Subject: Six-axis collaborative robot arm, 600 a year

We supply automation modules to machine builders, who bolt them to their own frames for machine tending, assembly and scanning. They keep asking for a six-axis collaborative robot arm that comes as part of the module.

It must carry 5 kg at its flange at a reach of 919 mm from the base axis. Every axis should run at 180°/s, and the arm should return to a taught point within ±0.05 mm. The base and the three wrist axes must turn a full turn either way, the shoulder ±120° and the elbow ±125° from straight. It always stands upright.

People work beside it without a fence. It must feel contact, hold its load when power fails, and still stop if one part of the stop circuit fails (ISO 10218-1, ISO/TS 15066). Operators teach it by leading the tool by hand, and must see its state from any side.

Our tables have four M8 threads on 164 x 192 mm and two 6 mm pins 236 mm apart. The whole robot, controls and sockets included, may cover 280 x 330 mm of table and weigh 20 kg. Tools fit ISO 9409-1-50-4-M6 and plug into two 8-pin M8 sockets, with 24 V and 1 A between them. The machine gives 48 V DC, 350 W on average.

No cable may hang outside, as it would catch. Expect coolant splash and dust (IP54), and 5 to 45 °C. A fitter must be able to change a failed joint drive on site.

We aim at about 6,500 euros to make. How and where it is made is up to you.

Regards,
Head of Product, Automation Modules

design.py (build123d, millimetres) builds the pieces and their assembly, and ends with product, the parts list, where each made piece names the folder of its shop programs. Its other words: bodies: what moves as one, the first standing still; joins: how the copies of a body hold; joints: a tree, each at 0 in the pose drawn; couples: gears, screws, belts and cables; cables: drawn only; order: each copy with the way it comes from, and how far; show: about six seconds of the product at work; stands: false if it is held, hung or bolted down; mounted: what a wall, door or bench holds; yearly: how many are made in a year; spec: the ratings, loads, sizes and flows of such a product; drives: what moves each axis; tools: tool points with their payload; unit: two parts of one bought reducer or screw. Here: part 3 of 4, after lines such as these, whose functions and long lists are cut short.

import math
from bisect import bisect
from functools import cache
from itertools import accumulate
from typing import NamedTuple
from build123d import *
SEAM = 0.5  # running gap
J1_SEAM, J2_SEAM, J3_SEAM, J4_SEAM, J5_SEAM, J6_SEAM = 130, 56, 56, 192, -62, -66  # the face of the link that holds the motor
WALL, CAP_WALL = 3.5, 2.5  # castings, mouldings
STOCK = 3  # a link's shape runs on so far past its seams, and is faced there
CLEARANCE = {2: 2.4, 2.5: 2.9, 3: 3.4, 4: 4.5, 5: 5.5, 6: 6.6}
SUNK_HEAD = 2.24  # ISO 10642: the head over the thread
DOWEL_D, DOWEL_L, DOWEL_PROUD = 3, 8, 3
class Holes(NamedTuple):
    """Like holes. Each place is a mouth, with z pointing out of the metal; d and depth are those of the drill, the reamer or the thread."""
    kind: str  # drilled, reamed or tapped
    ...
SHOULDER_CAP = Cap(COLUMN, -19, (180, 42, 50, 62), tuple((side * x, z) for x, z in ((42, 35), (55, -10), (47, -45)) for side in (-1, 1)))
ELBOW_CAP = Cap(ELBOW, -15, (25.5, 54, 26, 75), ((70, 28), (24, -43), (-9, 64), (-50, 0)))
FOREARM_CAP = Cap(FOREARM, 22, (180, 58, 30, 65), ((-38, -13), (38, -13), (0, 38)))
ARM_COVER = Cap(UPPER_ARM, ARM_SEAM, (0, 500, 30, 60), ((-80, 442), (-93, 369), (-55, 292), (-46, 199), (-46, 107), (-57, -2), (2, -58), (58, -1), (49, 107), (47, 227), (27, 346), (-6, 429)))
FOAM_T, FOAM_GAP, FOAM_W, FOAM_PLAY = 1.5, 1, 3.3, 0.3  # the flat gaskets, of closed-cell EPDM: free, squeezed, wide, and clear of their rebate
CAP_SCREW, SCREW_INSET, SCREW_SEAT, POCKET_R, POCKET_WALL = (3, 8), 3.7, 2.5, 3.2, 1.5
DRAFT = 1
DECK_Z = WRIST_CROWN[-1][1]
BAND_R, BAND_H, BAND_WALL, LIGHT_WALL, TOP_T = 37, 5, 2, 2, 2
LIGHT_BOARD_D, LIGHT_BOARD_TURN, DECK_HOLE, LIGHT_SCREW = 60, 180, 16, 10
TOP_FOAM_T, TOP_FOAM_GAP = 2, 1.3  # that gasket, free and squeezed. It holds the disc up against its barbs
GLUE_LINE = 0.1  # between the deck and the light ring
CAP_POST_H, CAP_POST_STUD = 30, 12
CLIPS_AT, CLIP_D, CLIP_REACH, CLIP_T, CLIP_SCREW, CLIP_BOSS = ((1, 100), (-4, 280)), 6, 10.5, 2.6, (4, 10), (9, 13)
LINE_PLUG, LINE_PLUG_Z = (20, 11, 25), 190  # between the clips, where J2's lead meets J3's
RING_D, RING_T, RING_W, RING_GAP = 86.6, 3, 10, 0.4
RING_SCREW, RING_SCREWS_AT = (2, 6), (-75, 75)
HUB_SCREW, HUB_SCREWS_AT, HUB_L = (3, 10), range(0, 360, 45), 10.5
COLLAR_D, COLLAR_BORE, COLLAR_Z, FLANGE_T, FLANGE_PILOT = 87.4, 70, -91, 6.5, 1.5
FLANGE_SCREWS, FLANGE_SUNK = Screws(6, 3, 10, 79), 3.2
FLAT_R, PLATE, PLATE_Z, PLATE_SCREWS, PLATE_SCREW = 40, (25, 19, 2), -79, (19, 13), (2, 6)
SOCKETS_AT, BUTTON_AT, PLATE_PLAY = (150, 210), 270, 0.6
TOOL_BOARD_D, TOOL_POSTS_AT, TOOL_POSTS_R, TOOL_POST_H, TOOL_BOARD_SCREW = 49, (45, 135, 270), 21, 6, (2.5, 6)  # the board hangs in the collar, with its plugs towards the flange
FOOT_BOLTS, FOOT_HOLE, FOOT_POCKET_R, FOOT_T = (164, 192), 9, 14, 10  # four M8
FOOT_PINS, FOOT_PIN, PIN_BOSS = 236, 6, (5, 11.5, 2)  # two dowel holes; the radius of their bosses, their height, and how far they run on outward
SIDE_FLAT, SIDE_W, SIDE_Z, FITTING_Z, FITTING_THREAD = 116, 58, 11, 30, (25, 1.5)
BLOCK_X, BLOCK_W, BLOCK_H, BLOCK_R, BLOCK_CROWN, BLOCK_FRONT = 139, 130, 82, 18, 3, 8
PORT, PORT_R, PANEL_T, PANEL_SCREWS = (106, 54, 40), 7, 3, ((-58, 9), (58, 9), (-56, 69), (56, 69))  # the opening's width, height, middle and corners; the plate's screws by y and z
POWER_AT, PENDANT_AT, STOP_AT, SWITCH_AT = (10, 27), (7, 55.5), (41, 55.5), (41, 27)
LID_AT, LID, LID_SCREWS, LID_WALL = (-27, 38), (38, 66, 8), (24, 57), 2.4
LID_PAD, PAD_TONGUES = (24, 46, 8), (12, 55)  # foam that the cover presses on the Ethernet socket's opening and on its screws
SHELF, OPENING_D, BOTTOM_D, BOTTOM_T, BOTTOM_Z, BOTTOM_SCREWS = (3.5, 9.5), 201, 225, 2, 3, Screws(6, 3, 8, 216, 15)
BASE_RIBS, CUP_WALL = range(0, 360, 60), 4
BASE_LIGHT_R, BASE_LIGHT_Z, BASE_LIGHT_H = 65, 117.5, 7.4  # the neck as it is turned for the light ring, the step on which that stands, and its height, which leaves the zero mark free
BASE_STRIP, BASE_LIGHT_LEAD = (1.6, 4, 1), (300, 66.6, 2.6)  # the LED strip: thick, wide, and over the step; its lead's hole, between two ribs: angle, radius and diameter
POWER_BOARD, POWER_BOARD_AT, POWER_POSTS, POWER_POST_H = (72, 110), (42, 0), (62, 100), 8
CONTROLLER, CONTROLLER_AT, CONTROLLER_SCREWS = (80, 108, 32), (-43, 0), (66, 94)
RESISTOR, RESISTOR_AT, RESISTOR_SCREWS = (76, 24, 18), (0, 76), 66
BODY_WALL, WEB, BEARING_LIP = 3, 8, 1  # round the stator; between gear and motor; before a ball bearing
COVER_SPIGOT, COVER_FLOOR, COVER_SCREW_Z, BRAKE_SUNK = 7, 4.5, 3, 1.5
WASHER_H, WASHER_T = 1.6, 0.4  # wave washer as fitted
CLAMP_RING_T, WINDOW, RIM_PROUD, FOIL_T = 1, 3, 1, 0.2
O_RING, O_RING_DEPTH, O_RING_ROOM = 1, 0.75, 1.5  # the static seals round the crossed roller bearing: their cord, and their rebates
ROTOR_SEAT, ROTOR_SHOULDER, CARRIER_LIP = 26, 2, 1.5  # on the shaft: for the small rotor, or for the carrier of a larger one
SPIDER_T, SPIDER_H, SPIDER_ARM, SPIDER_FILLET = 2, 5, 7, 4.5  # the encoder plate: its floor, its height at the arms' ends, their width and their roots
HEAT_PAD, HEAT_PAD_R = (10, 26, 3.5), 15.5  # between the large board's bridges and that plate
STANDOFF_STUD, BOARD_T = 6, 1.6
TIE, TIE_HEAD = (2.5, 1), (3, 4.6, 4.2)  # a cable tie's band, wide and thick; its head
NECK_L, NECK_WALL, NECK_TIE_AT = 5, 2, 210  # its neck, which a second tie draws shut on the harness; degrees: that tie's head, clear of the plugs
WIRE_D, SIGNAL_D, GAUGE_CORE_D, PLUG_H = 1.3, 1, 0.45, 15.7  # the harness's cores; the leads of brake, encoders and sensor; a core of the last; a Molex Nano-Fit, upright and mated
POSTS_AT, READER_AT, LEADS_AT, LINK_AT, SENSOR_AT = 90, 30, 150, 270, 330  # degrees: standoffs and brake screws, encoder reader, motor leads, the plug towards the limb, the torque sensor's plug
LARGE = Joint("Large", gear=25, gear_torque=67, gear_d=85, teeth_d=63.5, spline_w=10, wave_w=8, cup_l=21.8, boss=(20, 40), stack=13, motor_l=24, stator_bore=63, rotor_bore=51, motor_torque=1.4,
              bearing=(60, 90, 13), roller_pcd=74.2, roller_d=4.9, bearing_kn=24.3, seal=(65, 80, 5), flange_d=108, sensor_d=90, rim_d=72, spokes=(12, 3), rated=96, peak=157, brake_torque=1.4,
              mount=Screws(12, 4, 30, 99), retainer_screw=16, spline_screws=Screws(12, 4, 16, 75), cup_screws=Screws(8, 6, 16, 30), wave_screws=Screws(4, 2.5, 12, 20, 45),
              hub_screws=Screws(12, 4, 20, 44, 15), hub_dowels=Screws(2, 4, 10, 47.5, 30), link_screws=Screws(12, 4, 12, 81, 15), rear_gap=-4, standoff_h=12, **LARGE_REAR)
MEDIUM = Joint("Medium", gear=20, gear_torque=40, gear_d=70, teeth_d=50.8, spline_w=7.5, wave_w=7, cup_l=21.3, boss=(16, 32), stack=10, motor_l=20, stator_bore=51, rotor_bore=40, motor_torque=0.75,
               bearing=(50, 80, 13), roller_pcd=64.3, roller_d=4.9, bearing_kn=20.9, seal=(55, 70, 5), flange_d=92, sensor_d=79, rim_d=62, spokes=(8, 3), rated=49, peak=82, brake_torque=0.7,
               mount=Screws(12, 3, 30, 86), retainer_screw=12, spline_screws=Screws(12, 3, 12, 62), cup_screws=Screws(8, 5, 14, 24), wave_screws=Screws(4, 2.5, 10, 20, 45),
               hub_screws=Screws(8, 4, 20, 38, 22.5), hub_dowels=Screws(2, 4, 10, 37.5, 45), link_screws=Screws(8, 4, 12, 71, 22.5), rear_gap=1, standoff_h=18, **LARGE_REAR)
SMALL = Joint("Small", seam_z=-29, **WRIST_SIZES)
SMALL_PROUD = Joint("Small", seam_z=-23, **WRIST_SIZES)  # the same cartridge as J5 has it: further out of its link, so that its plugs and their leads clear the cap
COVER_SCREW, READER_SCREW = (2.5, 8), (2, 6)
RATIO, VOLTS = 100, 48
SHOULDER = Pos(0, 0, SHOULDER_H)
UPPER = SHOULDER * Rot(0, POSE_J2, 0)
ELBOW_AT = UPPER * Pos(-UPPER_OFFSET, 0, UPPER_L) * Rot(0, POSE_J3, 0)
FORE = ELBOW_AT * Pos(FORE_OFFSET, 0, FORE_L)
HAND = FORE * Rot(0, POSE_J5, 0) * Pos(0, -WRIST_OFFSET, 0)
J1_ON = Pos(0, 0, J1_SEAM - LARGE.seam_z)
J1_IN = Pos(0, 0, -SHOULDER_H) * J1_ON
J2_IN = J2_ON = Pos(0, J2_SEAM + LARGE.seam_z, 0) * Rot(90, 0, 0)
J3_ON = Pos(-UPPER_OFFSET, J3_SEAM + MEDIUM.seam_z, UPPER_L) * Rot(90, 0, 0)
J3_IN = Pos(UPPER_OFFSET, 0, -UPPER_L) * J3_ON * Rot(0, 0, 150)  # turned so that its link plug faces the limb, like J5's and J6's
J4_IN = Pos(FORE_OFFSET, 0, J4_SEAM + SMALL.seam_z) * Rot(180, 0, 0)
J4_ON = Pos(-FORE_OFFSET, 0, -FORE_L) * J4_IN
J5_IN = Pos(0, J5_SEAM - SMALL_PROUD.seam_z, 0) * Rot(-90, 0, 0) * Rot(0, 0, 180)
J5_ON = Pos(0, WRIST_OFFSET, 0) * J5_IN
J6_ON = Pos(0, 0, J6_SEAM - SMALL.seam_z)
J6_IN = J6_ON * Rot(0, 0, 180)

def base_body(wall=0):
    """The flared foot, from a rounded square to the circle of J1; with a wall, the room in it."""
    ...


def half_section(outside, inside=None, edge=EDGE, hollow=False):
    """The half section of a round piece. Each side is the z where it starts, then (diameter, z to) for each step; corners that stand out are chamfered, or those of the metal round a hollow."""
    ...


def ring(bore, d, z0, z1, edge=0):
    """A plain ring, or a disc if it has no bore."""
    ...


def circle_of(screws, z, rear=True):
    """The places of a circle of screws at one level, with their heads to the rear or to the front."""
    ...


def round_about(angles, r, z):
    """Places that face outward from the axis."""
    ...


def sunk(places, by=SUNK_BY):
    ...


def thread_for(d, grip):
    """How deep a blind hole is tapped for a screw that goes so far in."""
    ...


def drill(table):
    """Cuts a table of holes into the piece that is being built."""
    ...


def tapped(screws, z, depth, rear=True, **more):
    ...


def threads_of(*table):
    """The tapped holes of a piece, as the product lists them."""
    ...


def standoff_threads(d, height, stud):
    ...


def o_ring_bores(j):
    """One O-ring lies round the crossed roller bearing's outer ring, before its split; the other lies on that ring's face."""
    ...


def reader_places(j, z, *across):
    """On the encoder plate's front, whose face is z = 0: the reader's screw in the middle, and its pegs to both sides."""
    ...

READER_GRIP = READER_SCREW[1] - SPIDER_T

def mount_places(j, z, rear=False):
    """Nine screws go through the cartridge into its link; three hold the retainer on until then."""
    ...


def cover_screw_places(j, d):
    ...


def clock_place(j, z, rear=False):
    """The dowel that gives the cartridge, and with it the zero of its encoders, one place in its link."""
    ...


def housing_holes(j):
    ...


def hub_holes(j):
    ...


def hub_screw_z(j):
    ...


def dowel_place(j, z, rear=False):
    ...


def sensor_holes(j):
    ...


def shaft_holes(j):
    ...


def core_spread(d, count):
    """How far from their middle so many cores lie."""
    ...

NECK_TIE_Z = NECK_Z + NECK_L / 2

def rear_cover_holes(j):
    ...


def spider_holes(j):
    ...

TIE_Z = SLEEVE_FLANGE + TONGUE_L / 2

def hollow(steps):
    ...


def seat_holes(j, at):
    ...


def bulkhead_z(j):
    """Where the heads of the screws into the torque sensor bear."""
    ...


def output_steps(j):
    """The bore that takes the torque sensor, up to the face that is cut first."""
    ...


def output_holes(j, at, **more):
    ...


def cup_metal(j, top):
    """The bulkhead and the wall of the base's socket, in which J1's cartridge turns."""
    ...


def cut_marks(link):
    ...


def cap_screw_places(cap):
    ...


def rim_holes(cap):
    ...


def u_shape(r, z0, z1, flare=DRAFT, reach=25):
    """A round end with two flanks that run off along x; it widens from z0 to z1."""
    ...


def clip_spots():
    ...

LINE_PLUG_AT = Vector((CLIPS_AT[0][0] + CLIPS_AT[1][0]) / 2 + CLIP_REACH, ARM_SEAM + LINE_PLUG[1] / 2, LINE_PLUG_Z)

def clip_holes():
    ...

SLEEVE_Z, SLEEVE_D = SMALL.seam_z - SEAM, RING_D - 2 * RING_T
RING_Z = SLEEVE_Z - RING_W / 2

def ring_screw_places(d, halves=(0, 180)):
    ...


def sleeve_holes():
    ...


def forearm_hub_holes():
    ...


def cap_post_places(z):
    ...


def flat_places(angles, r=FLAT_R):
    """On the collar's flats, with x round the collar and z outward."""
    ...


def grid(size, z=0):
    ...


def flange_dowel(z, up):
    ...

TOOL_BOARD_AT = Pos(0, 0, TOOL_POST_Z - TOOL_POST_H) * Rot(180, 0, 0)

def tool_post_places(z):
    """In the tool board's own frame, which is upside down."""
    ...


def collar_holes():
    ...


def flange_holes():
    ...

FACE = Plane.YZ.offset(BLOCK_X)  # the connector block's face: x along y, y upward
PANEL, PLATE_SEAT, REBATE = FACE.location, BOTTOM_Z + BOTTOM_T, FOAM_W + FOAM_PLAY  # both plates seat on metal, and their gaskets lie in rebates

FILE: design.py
def block_outline(inset=0, low=0):
    """The connector block's section: sides that lean in, and a crowned top."""
    half, top = BLOCK_W / 2 - inset, BLOCK_H - inset
    with BuildSketch() as outline:
        with BuildLine():
            Polyline((-half + 1, top - BLOCK_CROWN), (-half - 1, low), (half + 1, low), (half - 1, top - BLOCK_CROWN))
            ThreePointArc((half - 1, top - BLOCK_CROWN), (0, top), (-half + 1, top - BLOCK_CROWN))
        make_face()
        fillet(outline.vertices().group_by(Axis.Y)[-1], BLOCK_R - inset)
    return outline.sketch


def bolt_spots():
    return [Pos(at.position) * Rot(0, 0, math.degrees(math.atan2(at.position.Y, at.position.X))) for at in grid(FOOT_BOLTS)]


def side_spots():
    return [Plane((0, side * SIDE_FLAT, FITTING_Z), x_dir=(-side, 0, 0), z_dir=(0, side, 0)).location for side in (1, -1)]


@cache
def base_outside(stock=0):
    """The flared foot with its block, its bolt pockets and its two flats."""
    with BuildPart() as outside:
        add(base_body())
        extrude(FACE.offset(stock) * block_outline(0, -STOCK), -80 - stock)
        add([at * u_shape(FOOT_POCKET_R - 1, FOOT_T, 80, 1.5, 40) for at in bolt_spots()], mode=Mode.SUBTRACT)
        if not stock:
            for at in side_spots():
                with BuildSketch(Plane(at)):
                    with Locations((0, SIDE_Z - FITTING_Z + 40)):
                        RectangleRounded(SIDE_W, 80, 6)
                extrude(amount=15, mode=Mode.SUBTRACT)
    return outside.part


@cache
def base_room():
    top = J1_SEAM - J1_ON.position.Z + STOCK
    with BuildPart() as room:
        add(base_body(WALL))
        extrude(FACE.offset(-BLOCK_FRONT) * block_outline(WALL, -STOCK), -70)
        add([ring(0, 400, *SHELF), J1_ON * cup_metal(LARGE, top), ring(0, 200, BASE_LIGHT_Z - WALL, J1_SEAM + 2 * STOCK)], mode=Mode.SUBTRACT)
        add([at * u_shape(FOOT_POCKET_R - 1 + WALL, -STOCK - 1, 80, 1.5, 40) for at in bolt_spots()], mode=Mode.SUBTRACT)
        add([Rot(0, 0, turn) * Pos(FOOT_PINS / 2, 0, 0) * u_shape(PIN_BOSS[0], -STOCK - 1, PIN_BOSS[1], reach=PIN_BOSS[2]) for turn in (0, 180)], mode=Mode.SUBTRACT)
        with Locations(*side_spots()):
            with Locations((0, 12, -5)):
                Box(SIDE_W + 8, 70, 20, align=(Align.CENTER, Align.CENTER, Align.MIN), mode=Mode.SUBTRACT)
        with Locations(J1_ON * Pos(0, 0, bulkhead_z(LARGE) + 3)):
            with PolarLocations(80, len(BASE_RIBS), 30):
                Box(50, WALL, 50, align=(Align.CENTER, Align.CENTER, Align.MIN), mode=Mode.SUBTRACT)
    return room.part


def bottom_steps():
    return -STOCK - 1, (320, 0), (BOTTOM_D + 1, PLATE_SEAT), (OPENING_D + 2 * REBATE, PLATE_SEAT + FOAM_GAP), (OPENING_D, SHELF[1] + 0.5)


def foot_holes():
    down = Rot(180, 0, 0)
    return [Holes("drilled", [at * down for at in grid(FOOT_BOLTS)], FOOT_HOLE, FOOT_T), Holes("reamed", [Pos(side * FOOT_PINS / 2, 0, 0) * down for side in (-1, 1)], FOOT_PIN, 8, blind=True),
            tapped(BOTTOM_SCREWS, PLATE_SEAT, SHELF[1] - PLATE_SEAT, rear=False)]


def block_holes():
    return [Holes("tapped", [FACE.location * Pos(*at) for at in PANEL_SCREWS], 3, thread_for(3, 8 - PANEL_T), blind=True)]


def port_outline(more=0):
    with BuildSketch() as port:
        with Locations((0, PORT[2])):
            RectangleRounded(PORT[0] + 2 * more, PORT[1] + 2 * more, PORT_R + more)
    return port.sketch


@cache
def make_base():
    with BuildPart() as base:
        add(base_outside())
        add(base_room(), mode=Mode.SUBTRACT)
        add([J1_ON * hollow(output_steps(LARGE)), hollow(bottom_steps())], mode=Mode.SUBTRACT)
        add(J1_ON * ring(0, LARGE.link_screws.pcd + 12, bulkhead_z(LARGE) - 2, bulkhead_z(LARGE)), mode=Mode.SUBTRACT)
        extrude(FACE.offset(1) * port_outline(), -BLOCK_FRONT - 1.5, mode=Mode.SUBTRACT)
        extrude(FACE.offset(1) * port_outline(REBATE), -FOAM_GAP - 1, mode=Mode.SUBTRACT)
        add([at * ring(0, FITTING_THREAD[0], -6, 1) for at in side_spots()], mode=Mode.SUBTRACT)
        add(ring(2 * BASE_LIGHT_R, 200, BASE_LIGHT_Z, J1_SEAM + STOCK), mode=Mode.SUBTRACT)
        cut_marks("base")
        drill(output_holes(LARGE, J1_ON) + foot_holes() + block_holes() + base_light_holes())
    return base.part


def base_light_holes():
    angle, r, d = BASE_LIGHT_LEAD
    return [Holes("drilled", [Rot(0, 0, angle) * Pos(r, 0, BASE_LIGHT_Z)], d, WALL)]


@cache
def make_base_light_ring():
    r, out, h = BASE_LIGHT_R + 0.15, BASE_LIGHT_R + 5.2, BASE_LIGHT_H
    with BuildPart() as light:  # its foot is glued to the step and its lip to the neck, and the LED strip lies between them
        with BuildSketch(Plane.XZ):
            Polygon((out - LIGHT_WALL, 0), (out, 0), (out - 0.3, h - 2), (out - 2, h), (r, h), (r, h - LIGHT_WALL), (out - LIGHT_WALL - 0.1, h - LIGHT_WALL), align=None)
        revolve(axis=Axis.Z)
    return light.part


@cache
def make_base_light_strip():
    r = BASE_LIGHT_R + GLUE_LINE
    return ring(2 * r, 2 * (r + BASE_STRIP[0]), 0, BASE_STRIP[1])  # drawn closed


def unit_screw_spots():
    """Under the controller and the braking resistor."""
    return [Pos(*CONTROLLER_AT) * at for at in grid(CONTROLLER_SCREWS)] + [Pos(*RESISTOR_AT) * Pos(side * RESISTOR_SCREWS / 2, 0) for side in (-1, 1)]


def power_post_spots(z=0):
    return [Pos(*POWER_BOARD_AT) * at for at in grid(POWER_POSTS, z)]


@cache
def make_bottom_plate():
    with BuildPart() as plate:
        with BuildSketch():
            Circle(BOTTOM_D / 2)
            with Locations(*circle_of(BOTTOM_SCREWS, 0), *unit_screw_spots()):
                Circle(CLEARANCE[3] / 2, mode=Mode.SUBTRACT)
            with Locations(*power_post_spots()):
                Circle(4.2 / 2, mode=Mode.SUBTRACT)
        extrude(amount=BOTTOM_T)
    return plate.part


@cache
def make_bottom_gasket():
    with BuildPart() as gasket:
        with BuildSketch():
            Circle(OPENING_D / 2 + FOAM_W)
            Circle(OPENING_D / 2, mode=Mode.SUBTRACT)
        extrude(amount=FOAM_T)
    return gasket.part


@cache
def make_power_board():
    with BuildPart() as board:
        with BuildSketch():
            RectangleRounded(*POWER_BOARD, 3)
            with GridLocations(*POWER_POSTS, 2, 2):
                Circle(1.6, mode=Mode.SUBTRACT)
        extrude(amount=BOARD_T)
    return board.part


def controller_holes():
    return [Holes("tapped", [at * Rot(180, 0, 0) for at in grid(CONTROLLER_SCREWS)], 3, 7, blind=True)]


@cache
def make_controller():
    w, l, h = CONTROLLER
    with BuildPart() as controller:
        with BuildSketch():
            RectangleRounded(w, l, 4)
        extrude(amount=h)
        with Locations((0, 0, h)):
            with GridLocations(8, 0, 7, 1):
                Box(5, l, 14, mode=Mode.SUBTRACT)
        drill(controller_holes())
    return controller.part


def resistor_holes():
    return [Holes("tapped", [Pos(side * RESISTOR_SCREWS / 2, 0) * Rot(180, 0, 0) for side in (-1, 1)], 3, 7, blind=True)]


@cache
def make_resistor():
    with BuildPart() as resistor:
        Box(*RESISTOR, align=(Align.CENTER, Align.CENTER, Align.MIN))
        chamfer(resistor.edges().filter_by(Axis.X).group_by(Axis.Z)[-1], 4)
        drill(resistor_holes())
    return resistor.part


@cache
def make_clinch_standoff():
    return ring(3, 4.2, 0, POWER_POST_H)


# ---- Connector plate; x, y as on the block's face
class Fitting(NamedTuple):
    """A panel socket, button or cap. Its flange lies on z = 0, and its thread points to -z."""
    thread: tuple  # diameter, pitch, length
    flange: tuple  # across flats (or round, if negative), height
    barrel: tuple  # (diameter, z to) for each step beyond
    mouth: tuple = ()  # diameter, depth
    nut: tuple = ()  # across flats, height
    insert: tuple = ()  # what stands in the mouth: its diameter, and how far below the end it stops
    contacts: tuple = ()  # the holes in that: (count, circle, diameter) for each ring of them


POWER_SOCKET = Fitting((16, 1, 14), (22, 4), ((17, 9), (19, 24), (18, 32)), (15, 14), (19, 3), (12, 3), ((4, 6.5, 2),))
PENDANT_SOCKET = Fitting((16, 1, 14), (-22, 2), ((16, 10),), (13, 8), (19, 3), (11, 1), ((9, 8, 1), (3, 3, 1)))
STOP_SOCKET = Fitting((12, 1, 14), (17, 4), ((12, 9), (14, 23)), (10.5, 11), (15, 3), (8, 1), ((9, 5.8, 0.8), (3, 2.2, 0.8)))
POWER_SWITCH = Fitting((16, 1, 20), (-18, 1.5), ((12, 2),), (), (19, 3))
TOOL_SOCKET = Fitting((8, 0.5, 10), (-10, 3), ((8, 8),), (6.4, 6), (10, 2), (5.4, 0.3), ((7, 3.6, 0.8), (1, 0, 0.8)))
TOOL_BUTTON = Fitting((12, 0.75, 12), (-15, 1.6), (), (12, 0.8), (14, 2), (8, 0.2))
BREATHER = Fitting((*FITTING_THREAD, 9), (-35, 5), ((33, 6.5),))
SERVICE_PLUG = Fitting((*FITTING_THREAD, 9), (-36, 3), ((29, 10),))
ETHERNET, ETHERNET_SCREWS = (18, 36, 22), 44


@cache
def make_fitting(fitting):
    (d, _, length), (across, height), barrel = fitting[:3]
    with BuildPart() as part:
        revolve(half_section((-length, (d, 0), (abs(across) - (across > 0), height), *barrel)), Axis.Z)
        if across > 0 or fitting is SERVICE_PLUG:
            with BuildSketch(Plane.XY.offset(0 if across > 0 else height)):
                RegularPolygon(across / 2 if across > 0 else 15, 6, major_radius=False)
            extrude(amount=height if across > 0 else 6)
        if fitting.mouth:
            (size, below), end = fitting.insert, (fitting.flange, *barrel)[-1][1]
            add(ring(0, fitting.mouth[0], end - fitting.mouth[1], end), mode=Mode.SUBTRACT)
            add(ring(0, size, end - fitting.mouth[1] - 1, end - below, 0.2))
            for count, circle, hole in fitting.contacts:
                with Locations((0, 0, end - below)), PolarLocations(circle / 2, count):
                    Hole(hole / 2, 4)
    return part.part


@cache
def make_panel_nut(fitting):
    with BuildPart() as nut:
        with BuildSketch():
            RegularPolygon(fitting.nut[0] / 2, 6, major_radius=False)
            Circle(fitting.thread[0] / 2, mode=Mode.SUBTRACT)
        extrude(amount=-fitting.nut[1])
    return nut.part


@cache
def make_bridging_plug():
    with BuildPart() as cap:
        revolve(half_section((0, (22, 11.5)), (0, (PENDANT_SOCKET.barrel[0][0], 9), (0, 11.5)), 0.8), Axis.Z)
        with PolarLocations(11.4, 12):
            Cylinder(1, 30, mode=Mode.SUBTRACT)
    return cap.part


PANEL_FITTINGS = ((POWER_SOCKET, POWER_AT), (PENDANT_SOCKET, PENDANT_AT), (STOP_SOCKET, STOP_AT), (POWER_SWITCH, SWITCH_AT))


def ethernet_spots(z):
    return [Pos(LID_AT[0], PORT[2] + side * ETHERNET_SCREWS / 2, z) for side in (-1, 1)]


def panel_holes():
    return [Holes("drilled", [Pos(*at, PANEL_T) for at in PANEL_SCREWS] + ethernet_spots(PANEL_T), CLEARANCE[3], PANEL_T, sink=round(SUNK_HEAD * 3 + 0.1, 1)),
            Holes("tapped", [Pos(*LID_AT) * at for at in grid(LID_SCREWS, PANEL_T)], 2.5, PANEL_T)]


@cache
def make_connector_plate():
    with BuildPart() as plate:
        with BuildSketch():
            add(block_outline(0.3, 2))
            for fitting, at in PANEL_FITTINGS:
                with Locations(at):
                    Circle(fitting.thread[0] / 2 + 0.1, mode=Mode.SUBTRACT)
            with Locations((LID_AT[0], PORT[2])):
                RectangleRounded(ETHERNET[0] - 2, ETHERNET[1] - 3, 1, mode=Mode.SUBTRACT)
        extrude(amount=PANEL_T)
        drill(panel_holes())
    return plate.part


@cache
def make_panel_gasket():
    with BuildPart() as gasket:
        with BuildSketch():
            add(port_outline(FOAM_W))
            add(port_outline(), mode=Mode.SUBTRACT)
        extrude(amount=FOAM_T)
    return gasket.part


def ethernet_holes():
    return [Holes("tapped", [Pos(0, side * ETHERNET_SCREWS / 2) for side in (-1, 1)], 3, 6)]


@cache
def make_ethernet_socket():
    w, h, deep = ETHERNET
    with BuildPart() as socket:
        Box(w, h, deep, align=(Align.CENTER, Align.CENTER, Align.MAX))
        Box(10, ETHERNET_SCREWS + 7, 6, align=(Align.CENTER, Align.CENTER, Align.MAX))
        with GridLocations(0, h / 2 - 1, 1, 2):
            Box(8.5, 12, 28, mode=Mode.SUBTRACT)
        drill(ethernet_holes())
    return socket.part


LID_SEAT = LID[2] - 2.7


def lid_outside():
    with BuildPart() as outside:
        with BuildSketch():
            RectangleRounded(*LID[:2], 5)
        extrude(amount=LID[2], taper=2)
        fillet(outside.edges().group_by(Axis.Z)[-1], 1.2)
        for d, z in ((CLEARANCE[2.5], 0), (4.9, LID_SEAT)):
            with Locations(*grid(LID_SCREWS, z)):
                Cone(d / 2, d / 2 + LID[2] * math.tan(math.radians(DRAFT)), LID[2], align=(Align.CENTER, Align.CENTER, Align.MIN), mode=Mode.SUBTRACT)
    return outside.part


def lid_room():
    with BuildPart() as room:
        with BuildSketch():
            RectangleRounded(LID[0] - 2 * LID_WALL, LID[1] - 2 * LID_WALL, 3)
        extrude(amount=LID[2] - LID_WALL, taper=2)
        add([at * Rot(0, 0, math.copysign(90, at.position.Y)) * u_shape(3.6, -1, LID[2], 2, 6) for at in grid(LID_SCREWS)], mode=Mode.SUBTRACT)
    return room.part


@cache
def make_port_cover():
    with BuildPart() as cover:
        add(lid_outside())
        add(lid_room(), mode=Mode.SUBTRACT)
    return cover.part


@cache
def make_port_pad():
    with BuildPart() as pad:
        with BuildSketch():
            RectangleRounded(*LID_PAD[:2], 3)
            with Locations((0, PORT[2] - LID_AT[1])):
                RectangleRounded(*PAD_TONGUES, 3)
        extrude(amount=LID_PAD[2])
    return pad.part


@cache
def make_p_clip():
    d, band = CLIP_D, 1.2
    with BuildPart() as clip:  # the screw is on z
        with BuildSketch(Plane.XZ):
            with Locations((CLIP_REACH, d / 2 + band)):
                Circle(d / 2 + band)
            with Locations((-5, 0)):
                Rectangle(CLIP_REACH + 5, 2 * band + 0.2, align=Align.MIN)
            with Locations((CLIP_REACH, d / 2 + band)):
                Circle(d / 2, mode=Mode.SUBTRACT)
            with Locations((-5, band)):
                Rectangle(CLIP_REACH + 5, 0.2, align=Align.MIN, mode=Mode.SUBTRACT)
        extrude(amount=5, both=True)
        Cylinder(2.2, 10, mode=Mode.SUBTRACT)
    return clip.part


@cache
def make_line_plug():
    with BuildPart() as plug:  # both halves, mated
        Box(*LINE_PLUG)
        chamfer(plug.edges().filter_by(Axis.Z), 0.8)
    return plug.part


# ---- Where every copy stands, what it moves with, and the order in which it goes in
LINKS = ("base", "column", "upper arm", "elbow", "forearm", "wrist", "flange")
PLACES, BODIES, JOINS, PIECES = {}, {link: [] for link in LINKS}, [], {}
X, Y, Z = Vector(1, 0, 0), Vector(0, 1, 0), Vector(0, 0, 1)
CAST, BAR, STRONG, PLASTIC = "aluminium A356", "aluminium 6061-T6", "aluminium 7075-T6", "PC-ABS"
BLACK, SILVER, ANODISED = "#2b2b30 paint", "#a4a5af paint", "aluminium"


def point(frame, *at):
    return [round(v, 3) + 0 for v in (frame * Pos(*at)).position]


def way(frame, direction=Z):
    return [round(v, 6) + 0 for v in (frame * Pos(direction)).position - frame.position]


def made(folder, material, finish, *holes, **more):
    return {"folder": folder, "material": material, "finish": finish, **({"threads": threads_of(*holes)} if threads_of(*holes) else {}), **more}


def bought(name, material, finish, grams, *holes, **more):
    return {"bought": name, "material": material, "finish": finish, "grams": grams, **({"threads": threads_of(*holes)} if holes else {}), **more}


def screw(d, length, standard="ISO4762"):
    return {"bought": f"{standard} M{d}x{length}"}


def stand(name, piece, body, frame, places=(Pos(),)):
    """Lists a piece, notes where more copies of it stand and what they move with, and gives their names."""
    PIECES[name] = piece
    before = len(PLACES.setdefault(name, []))
    PLACES[name] += [frame * at for at in places]
    copies = [f"{name}-{before + k + 1}" for k in range(len(places))]
    BODIES.setdefault(body, []).extend(copies)
    return copies


def place_of(copy):
    name, number = copy.rsplit("-", 1)
    return PLACES[name][int(number) - 1]


def put(copies, frame=None, direction=Z, travel=60):
    return {"put": copies, **({"from": way(frame, direction), "travel": travel} if frame is not None else {})}


def drive_in(screws, travel=60):
    """Screws that all point one way."""
    return put(screws, place_of(screws[0]), Z, travel)


def each_in(copies, travel=40):
    return [drive_in([copy], travel) for copy in copies]


def group(name, steps, frame, direction, travel):
    return [{"group": name, "steps": steps}, put([f"@{name}"], frame, direction, travel)]


def join(how, copies, to):
    JOINS.extend([copy, to[0], how] for copy in copies)
    return copies


class Cartridge:
    """One joint's cartridge in the link that holds it, with its output on the link that it drives."""

    def __init__(self, name, j, holder, driven, seat, output, tall_posts=False):
        self.name, self.j, self.holder, self.driven, self.seat, self.output = name, j, holder, driven, seat, output
        size, spins = j.name.lower(), f"{name} rotor"
        shared = "Small" if j.name == "Small" else "Large"
        held = lambda kind, piece, *places, of=j.name: stand(f"{of} {kind}", piece, holder, seat, *places)
        turned = lambda kind, piece, *places, of=j.name: stand(f"{of} {kind}", piece, driven, output, *places)
        spun = lambda kind, piece, *places, of=j.name: stand(f"{of} {kind}", piece, spins, seat, *places)
        rear, front = (lambda copies, travel=110: put(copies, seat, Z, travel)), (lambda copies, travel=70: put(copies, seat, -Z, travel))
        screws = lambda fit, kind, circle, z, rear: fit(kind, screw(circle.d, circle.length), circle_of(circle, z, rear))
        grams = GRAMS[j.name]
        grade = "high-torque " * (shared == "Small")
        gear = lambda part: bought(f"strain wave reducer, {grade}cup component set {j.gear}, hollow wave generator with seal bore, {RATIO} to 1, {j.gear_torque} N m", "alloy steel 42CrMo4", "steel", grams[part])
        motor = lambda part, finish: bought(f"frameless torque motor {j.gear_d} x {j.stack}, bore {j.rotor_bore}, 48 V, {j.motor_torque} N m up to 3000 rpm", "mild steel S235", finish, grams[part])
        roller = lambda part: bought("crossed roller bearing {} x {} x {}, split outer ring, {} kN".format(*j.bearing, j.bearing_kn), "bearing steel 100Cr6", "steel", grams[part])
        brake = lambda part: bought("spring-applied brake {} N m, 48 V 6 W, {} x {}".format(j.brake_torque, *j.brake), "mild steel S235", "blackened steel", grams[part])
        encoder = lambda material, finish, weight: bought(f"dual absolute magnetic encoder, rings {j.encoder_d} and reader, 19 bit, 3.3 V", material, finish, weight)
        balls = [{"bought": f"BEARING {number}"} for number in j.ball_names]  # with contact seals (2RS), which keep the gear's grease from the motor
        tube_ball = bought("thin ball bearing {} x {} x {}, shielded".format(*j.tube_ball), "bearing steel 100Cr6", "steel", grams["ball"])
        seal = lambda sizes, part: bought("rotary shaft seal {} x {} x {}, NBR".format(*sizes), "rubber NBR", "black rubber", grams[part])
        dowel = lambda d, length: {"bought": f"ISO2338 {d}x{length}"}

        self.housing = held("joint housing", made(f"{size}_joint_housing", BAR, ANODISED, *housing_holes(j)))
        self.stator = join("glue", held("motor stator", motor("stator", "copper")), self.housing)
        clock = join("glue", held("dowel", dowel(DOWEL_D, DOWEL_L), clock_place(j, DOWEL_PROUD - DOWEL_L, True), of="Housing"), self.housing)
        steps = [put(self.housing), front(clock, 20), rear(self.stator)]

        shaft = spun("rotor shaft", made(f"{size}_rotor_shaft", "alloy steel 42CrMo4", "blackened steel", *shaft_holes(j)))
        carrier = join("glue", spun("rotor carrier", made(f"{size}_rotor_carrier", BAR, ANODISED)), shaft) if j.rotor_bore > ROTOR_SEAT else []
        self.rotor = join("glue", spun("motor rotor", motor("rotor", "steel")), carrier or shaft)
        races = [join("press", spun(f"{end} bearing inner ring", ball, [Pos(0, 0, z)], of=shared), shaft) + held(f"{end} bearing outer ring", ball, [Pos(0, 0, z)], of=shared)
                 for end, ball, z in zip(("front", "rear"), balls, (j.web_z + BEARING_LIP, j.rear_z))]
        join("glue", races[0][1:], self.housing)  # the front bearing takes the wave generator's thrust both ways, and the rear one floats
        washer = bought(f"wave spring washer for bearing {j.rear_ball[1]}, {WASHER_T} thick, 50 N", "spring steel", "blackened steel", grams["washer"], flexible=True)
        cover = held("rear cover", made(f"{size}_rear_cover", BAR, ANODISED, *rear_cover_holes(j)))
        ring_magnet = encoder("stainless steel 430", "blackened steel", grams["ring"])  # the rings and the tube's bearing are pulled off to reach brake and gear
        steps += group(f"{name} rotor set", [  # the motor's encoder ring is pressed on while the shaft's front end stands on the anvil, so that no ball bears the force
            put(self.rotor), *[front(carrier)] * len(carrier), front(shaft, 110), front(races[0]), rear(races[1]),
            rear(held("wave washer", washer, [Pos(0, 0, j.rear_z + j.rear_ball[2])], of=shared)), rear(cover),
            rear(held("brake", brake("brake")) + spun("brake disc", brake("disc"))), drive_in(screws(held, "brake screw, thread lock", j.brake_screws, j.brake_z - BRAKE_SUNK, True)),
            rear(join("press", spun("motor encoder ring", ring_magnet, [Pos(0, 0, j.ring_z)], of=shared), shaft))], seat, Z, 110)
        steps += each_in(held("cover screw, thread lock", screw(*COVER_SCREW, "ISO10642"), sunk(cover_screw_places(j, j.body_d)), of="Rear"))
        self.wave = spun("wave generator", gear("wave"))
        steps += [front(self.wave), drive_in(screws(spun, "wave generator screw, thread lock", j.wave_screws, j.wave_z, False), 70),  # the tube's seal keeps the grease from brake and encoders
                  front(join("press", spun("tube seal", seal(j.tube_seal, "tube_seal"), [Pos(0, 0, j.tube_seal_z) * Rot(180, 0, 0)], of=shared), self.wave))]

        hub = turned("output hub", made(f"{size}_output_hub", STRONG, ANODISED, *hub_holes(j)))
        self.cup = turned("flexspline", gear("cup"))
        tube = join("press", turned("cable tube", made(f"{size}_cable_tube", "alloy steel 42CrMo4", "chrome")), hub)
        keys = join("glue", turned("hub dowel", dowel(*j.hub_dowels[1:3]), circle_of(j.hub_dowels, j.flange_z - j.hub_dowels.length / 2)), hub)
        steps += group(f"{name} output set", [  # the two splines are meshed in the open; then they go over the wave generator while the rotor is turned
            put(hub), rear(tube, 130), front(keys, 20), rear(self.cup, 130), rear(turned("clamp ring", made(f"{size}_clamp_ring", "stainless steel 304", "steel"), [Pos(0, 0, j.clamp_z)]), 130),
            drive_in(screws(turned, "flexspline screw, thread lock", j.cup_screws, j.clamp_z + CLAMP_RING_T, True)), rear(held("circular spline", gear("spline")))], seat, -Z, 140)
        round_bearing, on_bearing = (bought(f"O-ring {bore} x {O_RING}, NBR 70", "rubber NBR", "black rubber", round(0.003 * bore, 2)) for bore in o_ring_bores(j))
        steps += [drive_in(screws(held, "spline screw, thread lock", j.spline_screws, j.spline_z, False), 70),
                  front(turned("crossed roller inner ring", roller("inner"), [Pos(0, 0, j.bearing_z)]) + held("crossed roller outer ring", roller("outer"), [Pos(0, 0, j.bearing_z)])),
                  front(held("housing O-ring", round_bearing, [Pos(0, 0, j.flange_z + O_RING_ROOM - O_RING / 2)]), 20)]

        retainer = held("bearing retainer", made(f"{size}_bearing_retainer", BAR, ANODISED))
        steps += group(f"{name} retainer set", [put(retainer), rear(join("press", held("lip seal", seal(j.seal, "seal"), [Pos(0, 0, j.seal_z)]), retainer), 30),
                                               rear(held("retainer O-ring", on_bearing, [Pos(0, 0, j.bearing_z - O_RING_DEPTH / 2)]), 20)], seat, -Z, 40)
        through, own = mount_places(j, j.retainer_z)
        sensor = turned("torque sensor", made(f"{size}_torque_sensor", "alloy steel 42CrMo4", "nickel", *sensor_holes(j)))
        foil = bought("four semiconductor strain gauge bridges on a flexible ring, with thermometer, 24 bit converter and serial output, 3.3 V", "PET", "#b8742a plastic", grams["foil"])
        sleeve = turned("cable sleeve", made(f"{shared.lower()}_cable_sleeve", "acetal (POM)", "white plastic"), [Pos(0, 0, j.face_z + RIM_PROUD) * Rot(180, 0, 0)], of=shared)
        steps += [drive_in(held("retainer screw, thread lock", screw(j.mount.d, j.retainer_screw), own)), front(sensor), drive_in(screws(turned, "hub screw, thread lock", j.hub_screws, hub_screw_z(j), False)),
                  front(join("glue", turned("strain gauge foil", foil), sensor), 20), front(join("press", sleeve, sensor), 20),
                  front(join("glue", turned("dowel", dowel(DOWEL_D, DOWEL_L), dowel_place(j, j.face_z - DOWEL_PROUD, True), of="Sensor"), sensor), 20)]

        on_plate = Pos(0, 0, j.spider_z)
        steps += [rear(join("press", turned("output encoder ring", ring_magnet, [Pos(0, 0, j.output_ring_z)], of=shared), tube)),
                  rear(join("press", turned("tube bearing inner ring", tube_ball, [Pos(0, 0, j.tube_ball_z)], of=shared), tube) + held("tube bearing outer ring", tube_ball, [Pos(0, 0, j.tube_ball_z)], of=shared)),
                  drive_in(held("board standoff", standoff(j.posts.d, j.post_af, j.standoff_h), circle_of(j.posts, j.rim_z)))]
        plate = held("encoder plate", made(f"{shared.lower()}_encoder_plate", BAR, ANODISED, *spider_holes(j)), [on_plate], of=shared)
        reading = [put(plate), front(held("encoder reader", encoder("PA6-GF30", "black plastic", 3), [on_plate], of=shared), 20),
                   drive_in(held("reader screw, thread lock", screw(*READER_SCREW), reader_places(j, j.spider_z - READER_GRIP, 0), of="Encoder"), 20)]
        if shared == "Large":
            pad = bought("thermal gap pad {} x {} x {}, soft, 3 W/m K, adhesive on one side".format(*HEAT_PAD), "silicone", "grey rubber", 2.5)
            reading.append(rear(join("glue", held("thermal pad", pad, [on_plate * Rot(0, 0, LEADS_AT) * Pos(HEAT_PAD_R, 0, SPIDER_T)], of="Bridge"), plate), 20))
        board = held("drive board", made(f"{shared.lower()}_drive_board", "FR4", "green plastic"), [Pos(0, 0, j.board_z)], of=shared)
        steps += [*group(f"{name} encoder set", reading, seat, Z, 30), rear(board, 30)]  # the plate centres itself on the bearing before its screws are tightened
        if tall_posts:
            steps.append(drive_in(held("cap standoff", standoff(j.posts.d, j.post_af, CAP_POST_H, CAP_POST_STUD, steel=True), circle_of(j.posts, j.top_z), of="Wrist")))
        else:
            steps.append(drive_in(held("board screw, thread lock", screw(j.posts.d, j.posts.length), circle_of(j.posts, j.top_z), of=shared)))
        grommet = held("harness grommet", made(f"{shared.lower()}_harness_grommet", "rubber NBR", "black rubber"), [Pos(0, 0, j.board_z)], of=shared)
        steps.append(rear(join("press", grommet, board), 50))
        tie = bought(f"cable tie 100 x {TIE[0]}, nylon, heat-stabilised", "PA6", "black plastic", 0.1, flexible=True)
        steps.append({**put(join("tie", turned("harness tie", tie, [Pos(0, 0, j.face_z + RIM_PROUD - TIE_Z)], of=shared), sleeve)), "in_place": "tied"})
        steps.append({**put(join("tie", held("grommet tie", tie, [Pos(0, 0, j.board_z + NECK_TIE_Z) * Rot(0, 0, NECK_TIE_AT)], of=shared), grommet)), "in_place": "tied"})

        self.fitting = [*group(f"{name} cartridge", steps, seat, -Z, 170), drive_in(held("mounting screw, thread lock", screw(j.mount.d, j.mount.length), through), 70)]
        v_ring = made(f"{size}_v_ring", "rubber NBR", "black rubber")
        self.v_ring = held("V-ring", v_ring, [Pos(0, 0, j.seam_z) * Rot(180, 0, 0)]) if j.seam_z > 0 else turned("V-ring", v_ring, [Pos(0, 0, j.seam_z - SEAM)])
        self.link_screws = screws(turned, "link screw, thread lock", j.link_screws, bulkhead_z(j), False)

def standoff(d, af, height, stud=STANDOFF_STUD, steel=False):
    material, finish = ("mild steel S235", "zinc steel") if steel else ("brass C360", "brass")
    return {**bought(f"male-female hexagon standoff M{d} x {height} + {stud}, {af} across flats, {finish}", material, finish, round(0.006 * af * af * height, 1)), "threads": standoff_threads(d, height, stud)}


def fitting(name, size, material, finish, grams):
    d, pitch, length = size.thread
    return {**bought(name, material, finish, grams), "threads": [{"male": True, "d": d, "pitch": pitch, "from": [0, 0, 0], "to": [0, 0, -length]}]}


def panel_nut(size):
    d, pitch, _ = size.thread
    return {**bought(f"panel nut M{d} x {pitch}", "brass C360", "nickel", round(0.0085 * size.nut[1] * (0.866 * size.nut[0] ** 2 - 0.785 * d * d), 1)), "threads": [{"male": False, "d": d, "pitch": pitch, "from": [0, 0, 0], "to": [0, 0, -size.nut[1]]}]}


GRAMS = {"Large": dict(spline=190, cup=55, wave=183, stator=332, rotor=120, inner=127, outer=173, seal=14, brake=160, disc=10, ring=9, washer=0.7, foil=0.3, ball=1.5, tube_seal=4),  # of the bought units
         "Medium": dict(spline=110, cup=36, wave=105, stator=192, rotor=72, inner=113, outer=157, seal=12, brake=160, disc=10, ring=9, washer=0.7, foil=0.3, ball=1.5, tube_seal=4),
         "Small": dict(spline=45, cup=18, wave=35, stator=83, rotor=32, inner=49, outer=71, seal=6, brake=65, disc=4, ring=5, washer=0.4, foil=0.1, ball=0.5, tube_seal=3)}
J1 = Cartridge("J1", LARGE, "column", "base", J1_ON, J1_ON)
J2 = Cartridge("J2", LARGE, "column", "upper arm", SHOULDER * J2_IN, UPPER * J2_ON)
J3 = Cartridge("J3", MEDIUM, "elbow", "upper arm", ELBOW_AT * J3_IN, UPPER * J3_ON)
J4 = Cartridge("J4", SMALL, "elbow", "forearm", ELBOW_AT * J4_IN, FORE * J4_ON)
J5 = Cartridge("J5", SMALL_PROUD, "forearm", "wrist", FORE * J5_IN, HAND * J5_ON)
J6 = Cartridge("J6", SMALL, "wrist", "flange", HAND * J6_IN, HAND * J6_ON, tall_posts=True)
AXES = (J1, J2, J3, J4, J5, J6)


def casting(name, body, frame, *holes):
    return stand(name, made(name.lower().replace(" ", "_"), CAST, BLACK, *holes), body, frame)


def gasket(name, material, body, frame):
    """Drawn at its free thickness."""
    return stand(name, made(name.lower().replace(" ", "_"), material, "black rubber"), body, frame)


def closed(name, cap, finish, body, frame):
    """The steps that put a cap on."""
    out = Y * math.copysign(1, cap.level)
    return [put(gasket(f"{name} gasket", "silicone", body, frame), frame, out, 80), put(stand(name, made(name.lower().replace(" ", "_"), PLASTIC, finish), body, frame), frame, out, 80),
            drive_in(stand("Cap screw, locking patch", screw(*CAP_SCREW), body, frame, cap_screw_places(cap)), 70)]


def arm_steps():
    base = casting("Base", "base", Pos(), *foot_holes(), *block_holes())
    PIECES["Base"]["threads"] += [{"male": False, "d": FITTING_THREAD[0], "pitch": FITTING_THREAD[1], "from": point(at), "to": point(at, 0, 0, -5)} for at in side_spots()]
    column = casting("Column", "column", SHOULDER, *seat_holes(LARGE, J1_IN), *seat_holes(LARGE, J2_IN), *rim_holes(SHOULDER_CAP))
    elbow = casting("Elbow housing", "elbow", ELBOW_AT, *seat_holes(MEDIUM, J3_IN), *seat_holes(SMALL, J4_IN), *rim_holes(ELBOW_CAP))
    forearm = casting("Forearm", "forearm", FORE, *seat_holes(SMALL, J5_IN), *sleeve_holes(), *rim_holes(FOREARM_CAP))
    wrist = casting("Wrist housing", "wrist", HAND, *seat_holes(SMALL, J6_IN))
    sealed = lambda axis: [put(axis.v_ring, axis.seat, -Z, 30), *axis.fitting]
    ring_at = FORE * J4_ON
    halves = stand("Ring half", made("ring_half", BAR, ANODISED), "forearm", ring_at, [Rot(0, 0, half) * Pos(0, 0, RING_Z) for half in (0, 180)])
    strip = join("glue", stand("Base light strip", bought("flexible LED strip 4 wide, 400 long, red, green and blue, 24 V, 2 W", "PET", "white plastic", 4), "base", Pos(), [Pos(0, 0, BASE_LIGHT_Z + BASE_STRIP[2])]), base)
    light = join("glue", stand("Base light ring", made("base_light_ring", "PC", "#58b8f0 plastic"), "base", Pos(), [Pos(0, 0, BASE_LIGHT_Z + GLUE_LINE)]), base)
    return [put(base), put(strip, Pos(), Z, 40), put(light, Pos(), Z, 40), *group("shoulder", [put(column), *sealed(J1), *sealed(J2)], Pos(), Z, 70), drive_in(J1.link_screws, 110),
            put(casting("Upper arm", "upper arm", UPPER, *rim_holes(ARM_COVER), *clip_holes()), Pos(), Y, 70), drive_in(J2.link_screws),
            *group("elbow", [put(elbow), *sealed(J3), *J4.fitting], Pos(), -Y, 70), drive_in(J3.link_screws),
            put(stand("Forearm hub", made("forearm_hub", BAR, ANODISED, *forearm_hub_holes()), "forearm", ring_at), ring_at, -Z, 30), drive_in(J4.link_screws), put(J4.v_ring, ring_at, -Z, 30),
            *group("forearm", [put(forearm), *J5.fitting], ring_at, -Z, 40),
            *each_in(stand("Forearm screw, thread lock", screw(*HUB_SCREW, "ISO10642"), "forearm", ring_at, sunk(round_about(HUB_SCREWS_AT, SLEEVE_D / 2, RING_Z)))),
            *[put([half], place_of(half), X, 60) for half in halves], *each_in(stand("Ring screw, thread lock", screw(*RING_SCREW, "ISO10642"), "forearm", ring_at, sunk(ring_screw_places(RING_D)))),
            *group("wrist", [put(wrist), put(J5.v_ring, J5.output, Z, 30)], HAND, -Y, 40), drive_in(J5.link_screws, 140), *J6.fitting]


def tool_steps():
    on = lambda name, piece, *places: stand(name, piece, "flange", HAND, *places)
    collar = on("Tool collar", made("tool_collar", BAR, ANODISED, *collar_holes()))
    steps = [put(collar), put(J6.v_ring, HAND, Z, 30), put(join("glue", on("Flange dowel", {"bought": f"ISO2338 {DOWEL_D}x{DOWEL_L}"}, flange_dowel(COLLAR_Z - DOWEL_PROUD, True)), collar), HAND, -Z, 20)]
    socket = fitting("circular connector M8 A, 8 pins, panel, front mount, 30 V, 1.5 A", TOOL_SOCKET, "brass C360", "nickel", 6)
    button = fitting("flat push button M12 with a short body, momentary, IP67, 2 A", TOOL_BUTTON, "stainless steel 304", "steel", 8)
    plates = []
    for angle, name, part, piece, size in [(angle, "Socket plate", "Tool socket", socket, TOOL_SOCKET) for angle in SOCKETS_AT] + [(BUTTON_AT, "Button plate", "Guiding button", button, TOOL_BUTTON)]:
        at = flat_places([angle])[0]
        plates += group(f"collar plate at {angle}", [put(on(name, made(name.lower().replace(" ", "_"), BAR, ANODISED), [at])), drive_in(on(part, piece, [at * Pos(0, 0, PLATE[2])]), 25),
                                                     put(on(f"{part} nut", panel_nut(size), [at]), HAND * at, -Z, 20)], HAND * at, Z, 30)
        plates.append(drive_in(on("Plate screw, thread lock", screw(*PLATE_SCREW, "ISO10642"), [at * corner for corner in grid(PLATE_SCREWS, PLATE[2] - 0.05)]), 30))
    posts = lambda z: [TOOL_BOARD_AT * at for at in tool_post_places(z)]
    board = [drive_in(on("Tool board standoff", standoff(TOOL_BOARD_SCREW[0], SMALL.post_af, TOOL_POST_H), posts(-TOOL_POST_H)), 30),  # its leads are plugged in while the collar is open
             put(on("Tool board", made("tool_board", "FR4", "green plastic"), [TOOL_BOARD_AT]), HAND, -Z, 30), drive_in(on("Tool board screw, thread lock", screw(*TOOL_BOARD_SCREW), posts(BOARD_T)), 30)]
    return [*group("collar", steps, HAND, -Z, 30), drive_in(J6.link_screws), *plates, *board, put(on("Tool flange", made("tool_flange", BAR, ANODISED, *flange_holes())), HAND, -Z, 30),
            drive_in(on("Flange screw, thread lock", screw(FLANGE_SCREWS.d, FLANGE_SCREWS.length), circle_of(FLANGE_SCREWS, COLLAR_Z - FLANGE_T + FLANGE_SUNK, False)), 30)]


def cover_steps():
    on = lambda name, piece, *places: stand(name, piece, "wrist", HAND, *places)
    clips = stand("Cable clip", bought(f"nylon P-clip {CLIP_D} mm, 10 wide, M4, black", "PA6", "black plastic", 0.6, flexible=True), "upper arm", UPPER, clip_spots())
    plug = stand("In-line plug", bought("wire-to-wire connector, 12 pins at 3 mm, latching, 8.5 A, plug and receptacle", "PA6", "black plastic", 5), "upper arm", UPPER, [Pos(LINE_PLUG_AT)])
    cap = on("Wrist cap", made("wrist_cap", PLASTIC, SILVER))
    light = join("glue", on("Light ring", made("light_ring", "PC", "#58b8f0 plastic"), [Pos(0, 0, DECK_Z + GLUE_LINE)]), cap)
    disc = join("snap", on("Top disc", made("top_disc", PLASTIC, SILVER), [Pos(0, 0, DECK_Z + BAND_H)]), cap)  # it is prised off to reach the light board and the cap's screws
    keypad = join("glue", on("Keypad", made("keypad", "rubber NBR", "grey rubber"), [Pos(0, 0, DECK_Z + BAND_H)]), disc)
    return [put(plug, UPPER, Y, 30), put(clips, UPPER, Y, 30), drive_in(stand("Clip screw, locking patch", screw(*CLIP_SCREW), "upper arm", UPPER, [at * Pos(0, 0, CLIP_T) for at in clip_spots()]), 30),
            *closed("Upper arm cover", ARM_COVER, "#2b2b30 plastic", "upper arm", UPPER), *closed("Shoulder cap", SHOULDER_CAP, SILVER, "column", SHOULDER),
            *closed("Elbow cap", ELBOW_CAP, SILVER, "elbow", ELBOW_AT), *closed("Forearm cap", FOREARM_CAP, SILVER, "forearm", FORE),
            put(gasket("Wrist cap gasket", "foam", "wrist", HAND), HAND, Z, 130), put(cap, HAND, Z, 130),
            put(on("Light board", made("light_board", "FR4", "white plastic"), [Pos(0, 0, DECK_Z) * Rot(0, 0, LIGHT_BOARD_TURN)]), HAND, Z, 20),
            drive_in(on("Light board screw, locking patch", screw(SMALL.posts.d, LIGHT_SCREW), cap_post_places(DECK_Z + BOARD_T)), 30),
            put(light, HAND, Z, 20), put(gasket("Top disc gasket", "foam", "wrist", HAND * Pos(0, 0, DECK_Z + BAND_H - (TOP_FOAM_T + TOP_FOAM_GAP) / 2)), HAND, Z, 20),
            *group("top", [put(disc), put(keypad, HAND, -Z, 20)], HAND, Z, 20)]


def base_steps():
    on = lambda name, piece, *places: stand(name, piece, "base", Pos(), *places)
    top, under, crush = PLATE_SEAT, Pos(0, 0, BOTTOM_Z) * Rot(180, 0, 0), (FOAM_T - FOAM_GAP) / 2
    plate = on("Bottom plate", made("bottom_plate", "aluminium 5052-H32", ANODISED), [Pos(0, 0, BOTTOM_Z)])
    floor = [put(plate), put(join("press", on("Clinch standoff", {"bought": f"STANDOFF M3x{POWER_POST_H}"}, power_post_spots(BOTTOM_Z)), plate), Pos(), -Z, 20),  # the sheet flows into their undercut
             put(on("Power board", made("power_board", "FR4", "green plastic"), [Pos(*POWER_BOARD_AT, BOTTOM_Z + POWER_POST_H)]), Pos(), Z, 20),
             drive_in(on("Power board screw", screw(3, 8), power_post_spots(BOTTOM_Z + POWER_POST_H + BOARD_T)), 20),
             put(on("Controller", bought("robot controller computer module, 24 V 25 W, three Ethernet ports, RS485, eight inputs and four outputs in two channels", BAR, "dark grey paint", 260, *controller_holes()), [Pos(*CONTROLLER_AT, top)]), Pos(), Z, 40),
             put(on("Braking resistor", bought("aluminium-housed braking resistor 3.3 Ohm 60 W, 1 kW for 0.2 s, with thermal switch 120 C", BAR, ANODISED, 70, *resistor_holes()), [Pos(*RESISTOR_AT, top)]), Pos(), Z, 40),
             drive_in(on("Bottom screw, thread lock", screw(3, BOTTOM_SCREWS.length, "ISO7380"), [at * under for at in unit_screw_spots()]), 20),
             put(gasket("Bottom gasket", "foam", "base", Pos(0, 0, top - crush)), Pos(), Z, 50)]
    at_face = lambda name, piece, *places: stand(name, piece, "base", PANEL, *places)
    panel = [put(at_face("Connector plate", made("connector_plate", BAR, ANODISED, *panel_holes())))]
    for (size, at), name, piece in zip(PANEL_FITTINGS, ("Power socket", "Pendant socket", "Stop box socket", "Power button"), (
            ("circular power connector M16, 4 pins, panel, 63 V, 16 A", "brass C360", "nickel", 38), ("circular connector M16, 12 pins, panel, 60 V, 3 A", "brass C360", "nickel", 20),
            ("circular connector M12 with a long barrel, 12 pins, panel, 30 V, 1.5 A", "brass C360", "nickel", 18), ("flat push button M16 with a short body, latching, IP67, 3 A", "stainless steel 304", "steel", 14))):
        panel += [drive_in(at_face(name, fitting(piece[0], size, *piece[1:]), [Pos(*at, PANEL_T)]), 40), put(at_face(f"{name} nut", panel_nut(size), [Pos(*at)]), PANEL, -Z, 30)]
    PIECES["Pendant socket"]["threads"].append({"male": True, "d": 16, "pitch": 0.75, "from": [0, 0, 10], "to": [0, 0, 2]})
    bridge = {**bought("bridging plug for circular connector M16, closes both stop contacts of the pendant", "PA6", "black plastic", 5), "threads": [{"male": False, "d": 16, "pitch": 0.75, "from": [0, 0, 0], "to": [0, 0, 9]}]}
    lid = at_face("Port cover", made("port_cover", PLASTIC, "#e4e4e0 plastic"), [Pos(*LID_AT, PANEL_T)])
    pad = join("glue", gasket("Port pad", "foam", "base", PANEL * Pos(*LID_AT, PANEL_T + (LID[2] - LID_WALL - LID_PAD[2]) / 2)), lid)
    panel += [drive_in(at_face("Bridging plug", bridge, [Pos(*PENDANT_AT, PANEL_T + PENDANT_SOCKET.flange[1])]), 30),
              put(at_face("Ethernet socket", bought("dual RJ45 panel socket, shielded", "PBT-GF30", "nickel", 18, *ethernet_holes()), [Pos(LID_AT[0], PORT[2])]), PANEL, -Z, 30),
              drive_in(at_face("Panel screw, thread lock", screw(3, 8, "ISO10642"), ethernet_spots(PANEL_T - 0.05)), 20),
              *group("port cover", [put(lid), put(pad, PANEL, -Z, 20)], PANEL, Z, 20),
              drive_in(at_face("Port cover screw, locking patch", screw(2.5, 8), [Pos(*LID_AT) * at for at in grid(LID_SCREWS, PANEL_T + LID_SEAT)]), 20)]
    pale, black = side_spots()
    return [drive_in(on("Breather", fitting("pressure equalising vent M25 x 1.5, IP66", BREATHER, "PA6", "#dcdcde plastic", 9), [pale]), 30),
            drive_in(on("Service plug", fitting("blanking plug M25 x 1.5 with hexagon, IP66", SERVICE_PLUG, "PA6", "black plastic", 10), [black]), 30),
            put(gasket("Connector plate gasket", "foam", "base", PANEL * Pos(0, 0, crush - FOAM_T)), PANEL, Z, 20),
            *group("connector panel", panel, PANEL, Z, 40), drive_in(at_face("Panel screw, thread lock", screw(3, 8, "ISO10642"), [Pos(*at, PANEL_T - 0.05) for at in PANEL_SCREWS]), 30),
            *group("electronics", floor, Pos(), -Z, 60), drive_in(on("Bottom screw, thread lock", screw(3, BOTTOM_SCREWS.length, "ISO7380"), circle_of(BOTTOM_SCREWS, BOTTOM_Z, False)), 20)]


ORDER = [*arm_steps(), *tool_steps(), *cover_steps(), *base_steps()]

# ---- Cables
# 48 V, 15 A from the adapter: power socket, inlet wires, 15 A fuse on the power board. The harness runs from drive board to drive board, as loose fine-strand FEP cores of 0.5 mm2, and carries:
#   motor rail (red and black), 48 V, through the power board's MOSFET switch, which is on only while both stop channels are: three cores each up to J3, then one, with a 5 A fuse on each wrist board.
#     A wrist board takes the harness in on a ten-way plug and passes it on by an eight-way one, so the two can't be swapped.
#     Motor leads: rated 11.5 A and for seconds 18.8 A in J1 and J2, 7.2 and 11 A in J3, on two cores and two 8 A contacts a phase; 3 and 5.6 A in J4 to J6, on one.
#     Braking resistor: chopper on the power board, 16 A from 54 V, with a fuse of its own.
#   logic rail (orange), 48 V, 2 A, from the power button, and live through a stop: 3.3 V on each drive board for its controller, the encoder lead, the torque sensor lead and J6's light board;
#     and the tool board, which gives 24 V, 1 A to both tool sockets and reads the guiding button.
#   two stop channels (yellow), 48 V, each through one force-guided relay. A feeds the brake leads (0.13 A each) and the gate drivers; B enables the gate drivers' converter and a second switch
#     in each brake's return. Either one alone takes the torque off and closes the brakes, whatever the motors feed back and whatever the software does.
# The power board's converter gives 24 V, 3 A to the controller, the relays, the base's light strip (2 W, its colour set from the bus) and, through a 1.5 A fuse, the pendant socket. Each relay holds itself through one contact of the pendant's and of the stop box's button,
#   and drops 0.5 s after either opens, in which time the drives ramp down. Only the stop box's reset button pulls it in again. The controller reads the relays' break contacts and the pendant's
#   enabling switch, and drops each relay at once, in about 15 ms (stop category 0), as its switch lies in the loop of coil and hold-up capacitor. That capacitor is emptied as soon
#   as its relay has dropped, so the controller can't pull the relay in again. The braking resistor's thermal switch drops relay A within 0.2 s. The bridging plug stands in for the pendant.
# The stop box socket has a second lead, to the power board's guard plug: 24 V, 0.5 A, a protective stop input in two channels, and two safety outputs of the controller. While that input is
#   open, the controller halts the arm and watches it stand, and drops both relays at once if it moves, or if a drive doesn't obey the bus.
# The controller has the bus, and Ethernet to the pendant socket and to both ports of the Ethernet socket.
# Each cartridge gets its lead on the bench, with a plug at both ends. It is tied into the grommet, which the drive board's flats keep from turning, and to the sleeve on the output, with 2 mm
#   of slack between the two ties, and twists in the tube only, where a full turn takes up 0.7 mm. No plug, crimp or gauge lead is moved by the joint.
# The base's leads lie in loops, so that the bottom plate comes down 120 mm with all plugs in.
# The drives work out the windings' temperature from the current, and the motors' thermistors aren't wired
# Blue is the bus. It is a twisted pair of thinner cores, like orange and yellow, and each pair or lead of several cores, but the torque sensors', is drawn as one
BEND, PATCH_D, INLET_D = 3.05, 4, 2.6  # bend radius in diameters; the patch cables; the inlet's cores


def corners(body, frame, *points):
    return [(body, (frame * Pos(at)).position) for at in points]


def polar(angle, r, z):
    return Vector(r, 0, z).rotate(Axis.Z, angle)


def cable(d, colours, route, spread=0):
    """Cores that lie side by side along a route of corners, each rounded to the bend radius."""
    spread = spread or core_spread(d, len(colours))
    radius, heading = BEND * d + spread, (route[1][1] - route[0][1]).normalized()
    side = Plane((0, 0, 0), z_dir=heading).x_dir
    stops = [(*route[0], heading, side)]
    for (body, corner), (_, goal) in zip(route[1:], route[2:]):
        turn = heading.get_angle(goal - corner)
        if turn < 0.1:
            stops.append((body, corner, heading, side))
            continue
        hinge, steps = Axis((0, 0, 0), heading.cross(goal - corner)), math.ceil(turn / 46)
        inward = hinge.direction.cross(heading)
        centre = corner - heading * radius * math.tan(math.radians(turn / 2)) + inward * radius
        for angle in (turn * k / steps for k in range(steps + 1)):
            stops.append((body, centre - inward.rotate(hinge, angle) * radius, heading.rotate(hinge, angle), side.rotate(hinge, angle)))
        heading, side = stops[-1][2:]
    stops.append((*route[-1], heading, side))
    core = lambda angle: [[body, point(Pos(at + side.rotate(Axis((0, 0, 0), heading), angle) * spread)), way(Pos(), heading)] for body, at, heading, side in stops]
    return [{"d": d, "finish": f"{colour} rubber", "through": core(360 * k / len(colours))} for k, colour in enumerate(colours)]


def loop_z(j):
    """The level at which the harness turns over above a drive board."""
    return j.top_z + PLUG_H + BEND * WIRE_D + core_spread(WIRE_D, len(j.cores))


def link_plug(axis):
    """From the plug towards the limb up to the first corner."""
    return corners(axis.holder, axis.seat, *[polar(*axis.j.plugs["link"], z) for z in (axis.j.top_z, loop_z(axis.j))])


def through_tube(axis):
    """From the tube plug over into the board's grommet, and down the tube to the tie on the sensor's sleeve."""
    j = axis.j
    return corners(axis.holder, axis.seat, *[polar(*j.plugs["tube"], z) for z in (j.top_z, loop_z(j))], (0, 0, loop_z(j)), (0, 0, j.top_z)) + corners(axis.driven, axis.seat, (0, 0, j.face_z + RIM_PROUD - TIE_Z))


def motor_lead(axis):
    """Its cores come out of the rear cover in a bundle, lie in a slack step under the drive board, rise through its notch, and arch side by side into their plug."""
    j, pitch = axis.j, WIRE_D + 0.05
    foot, notch, plug = (polar(*at, 0) for at in (*j.lead_way, j.plugs["motor"]))
    across, top = Z.cross(notch - plug).normalized(), j.top_z + PLUG_H + BEND * WIRE_D
    for k in range(j.motor_cores):
        start, aside = foot + polar(360 * k / j.motor_cores, core_spread(WIRE_D, j.motor_cores), 0), across * pitch * (k - (j.motor_cores - 1) / 2)
        step = j.rim_z + 5 + pitch * k
        route = zip((start, start, notch + aside, notch + aside, plug + aside, plug + aside), (j.stator_z + j.motor_l, step, step, top, top, j.top_z))
        yield from cable(WIRE_D, [("brown", "black", "grey")[3 * k // j.motor_cores]], corners(axis.holder, axis.seat, *[at + Z * z for at, z in route]))
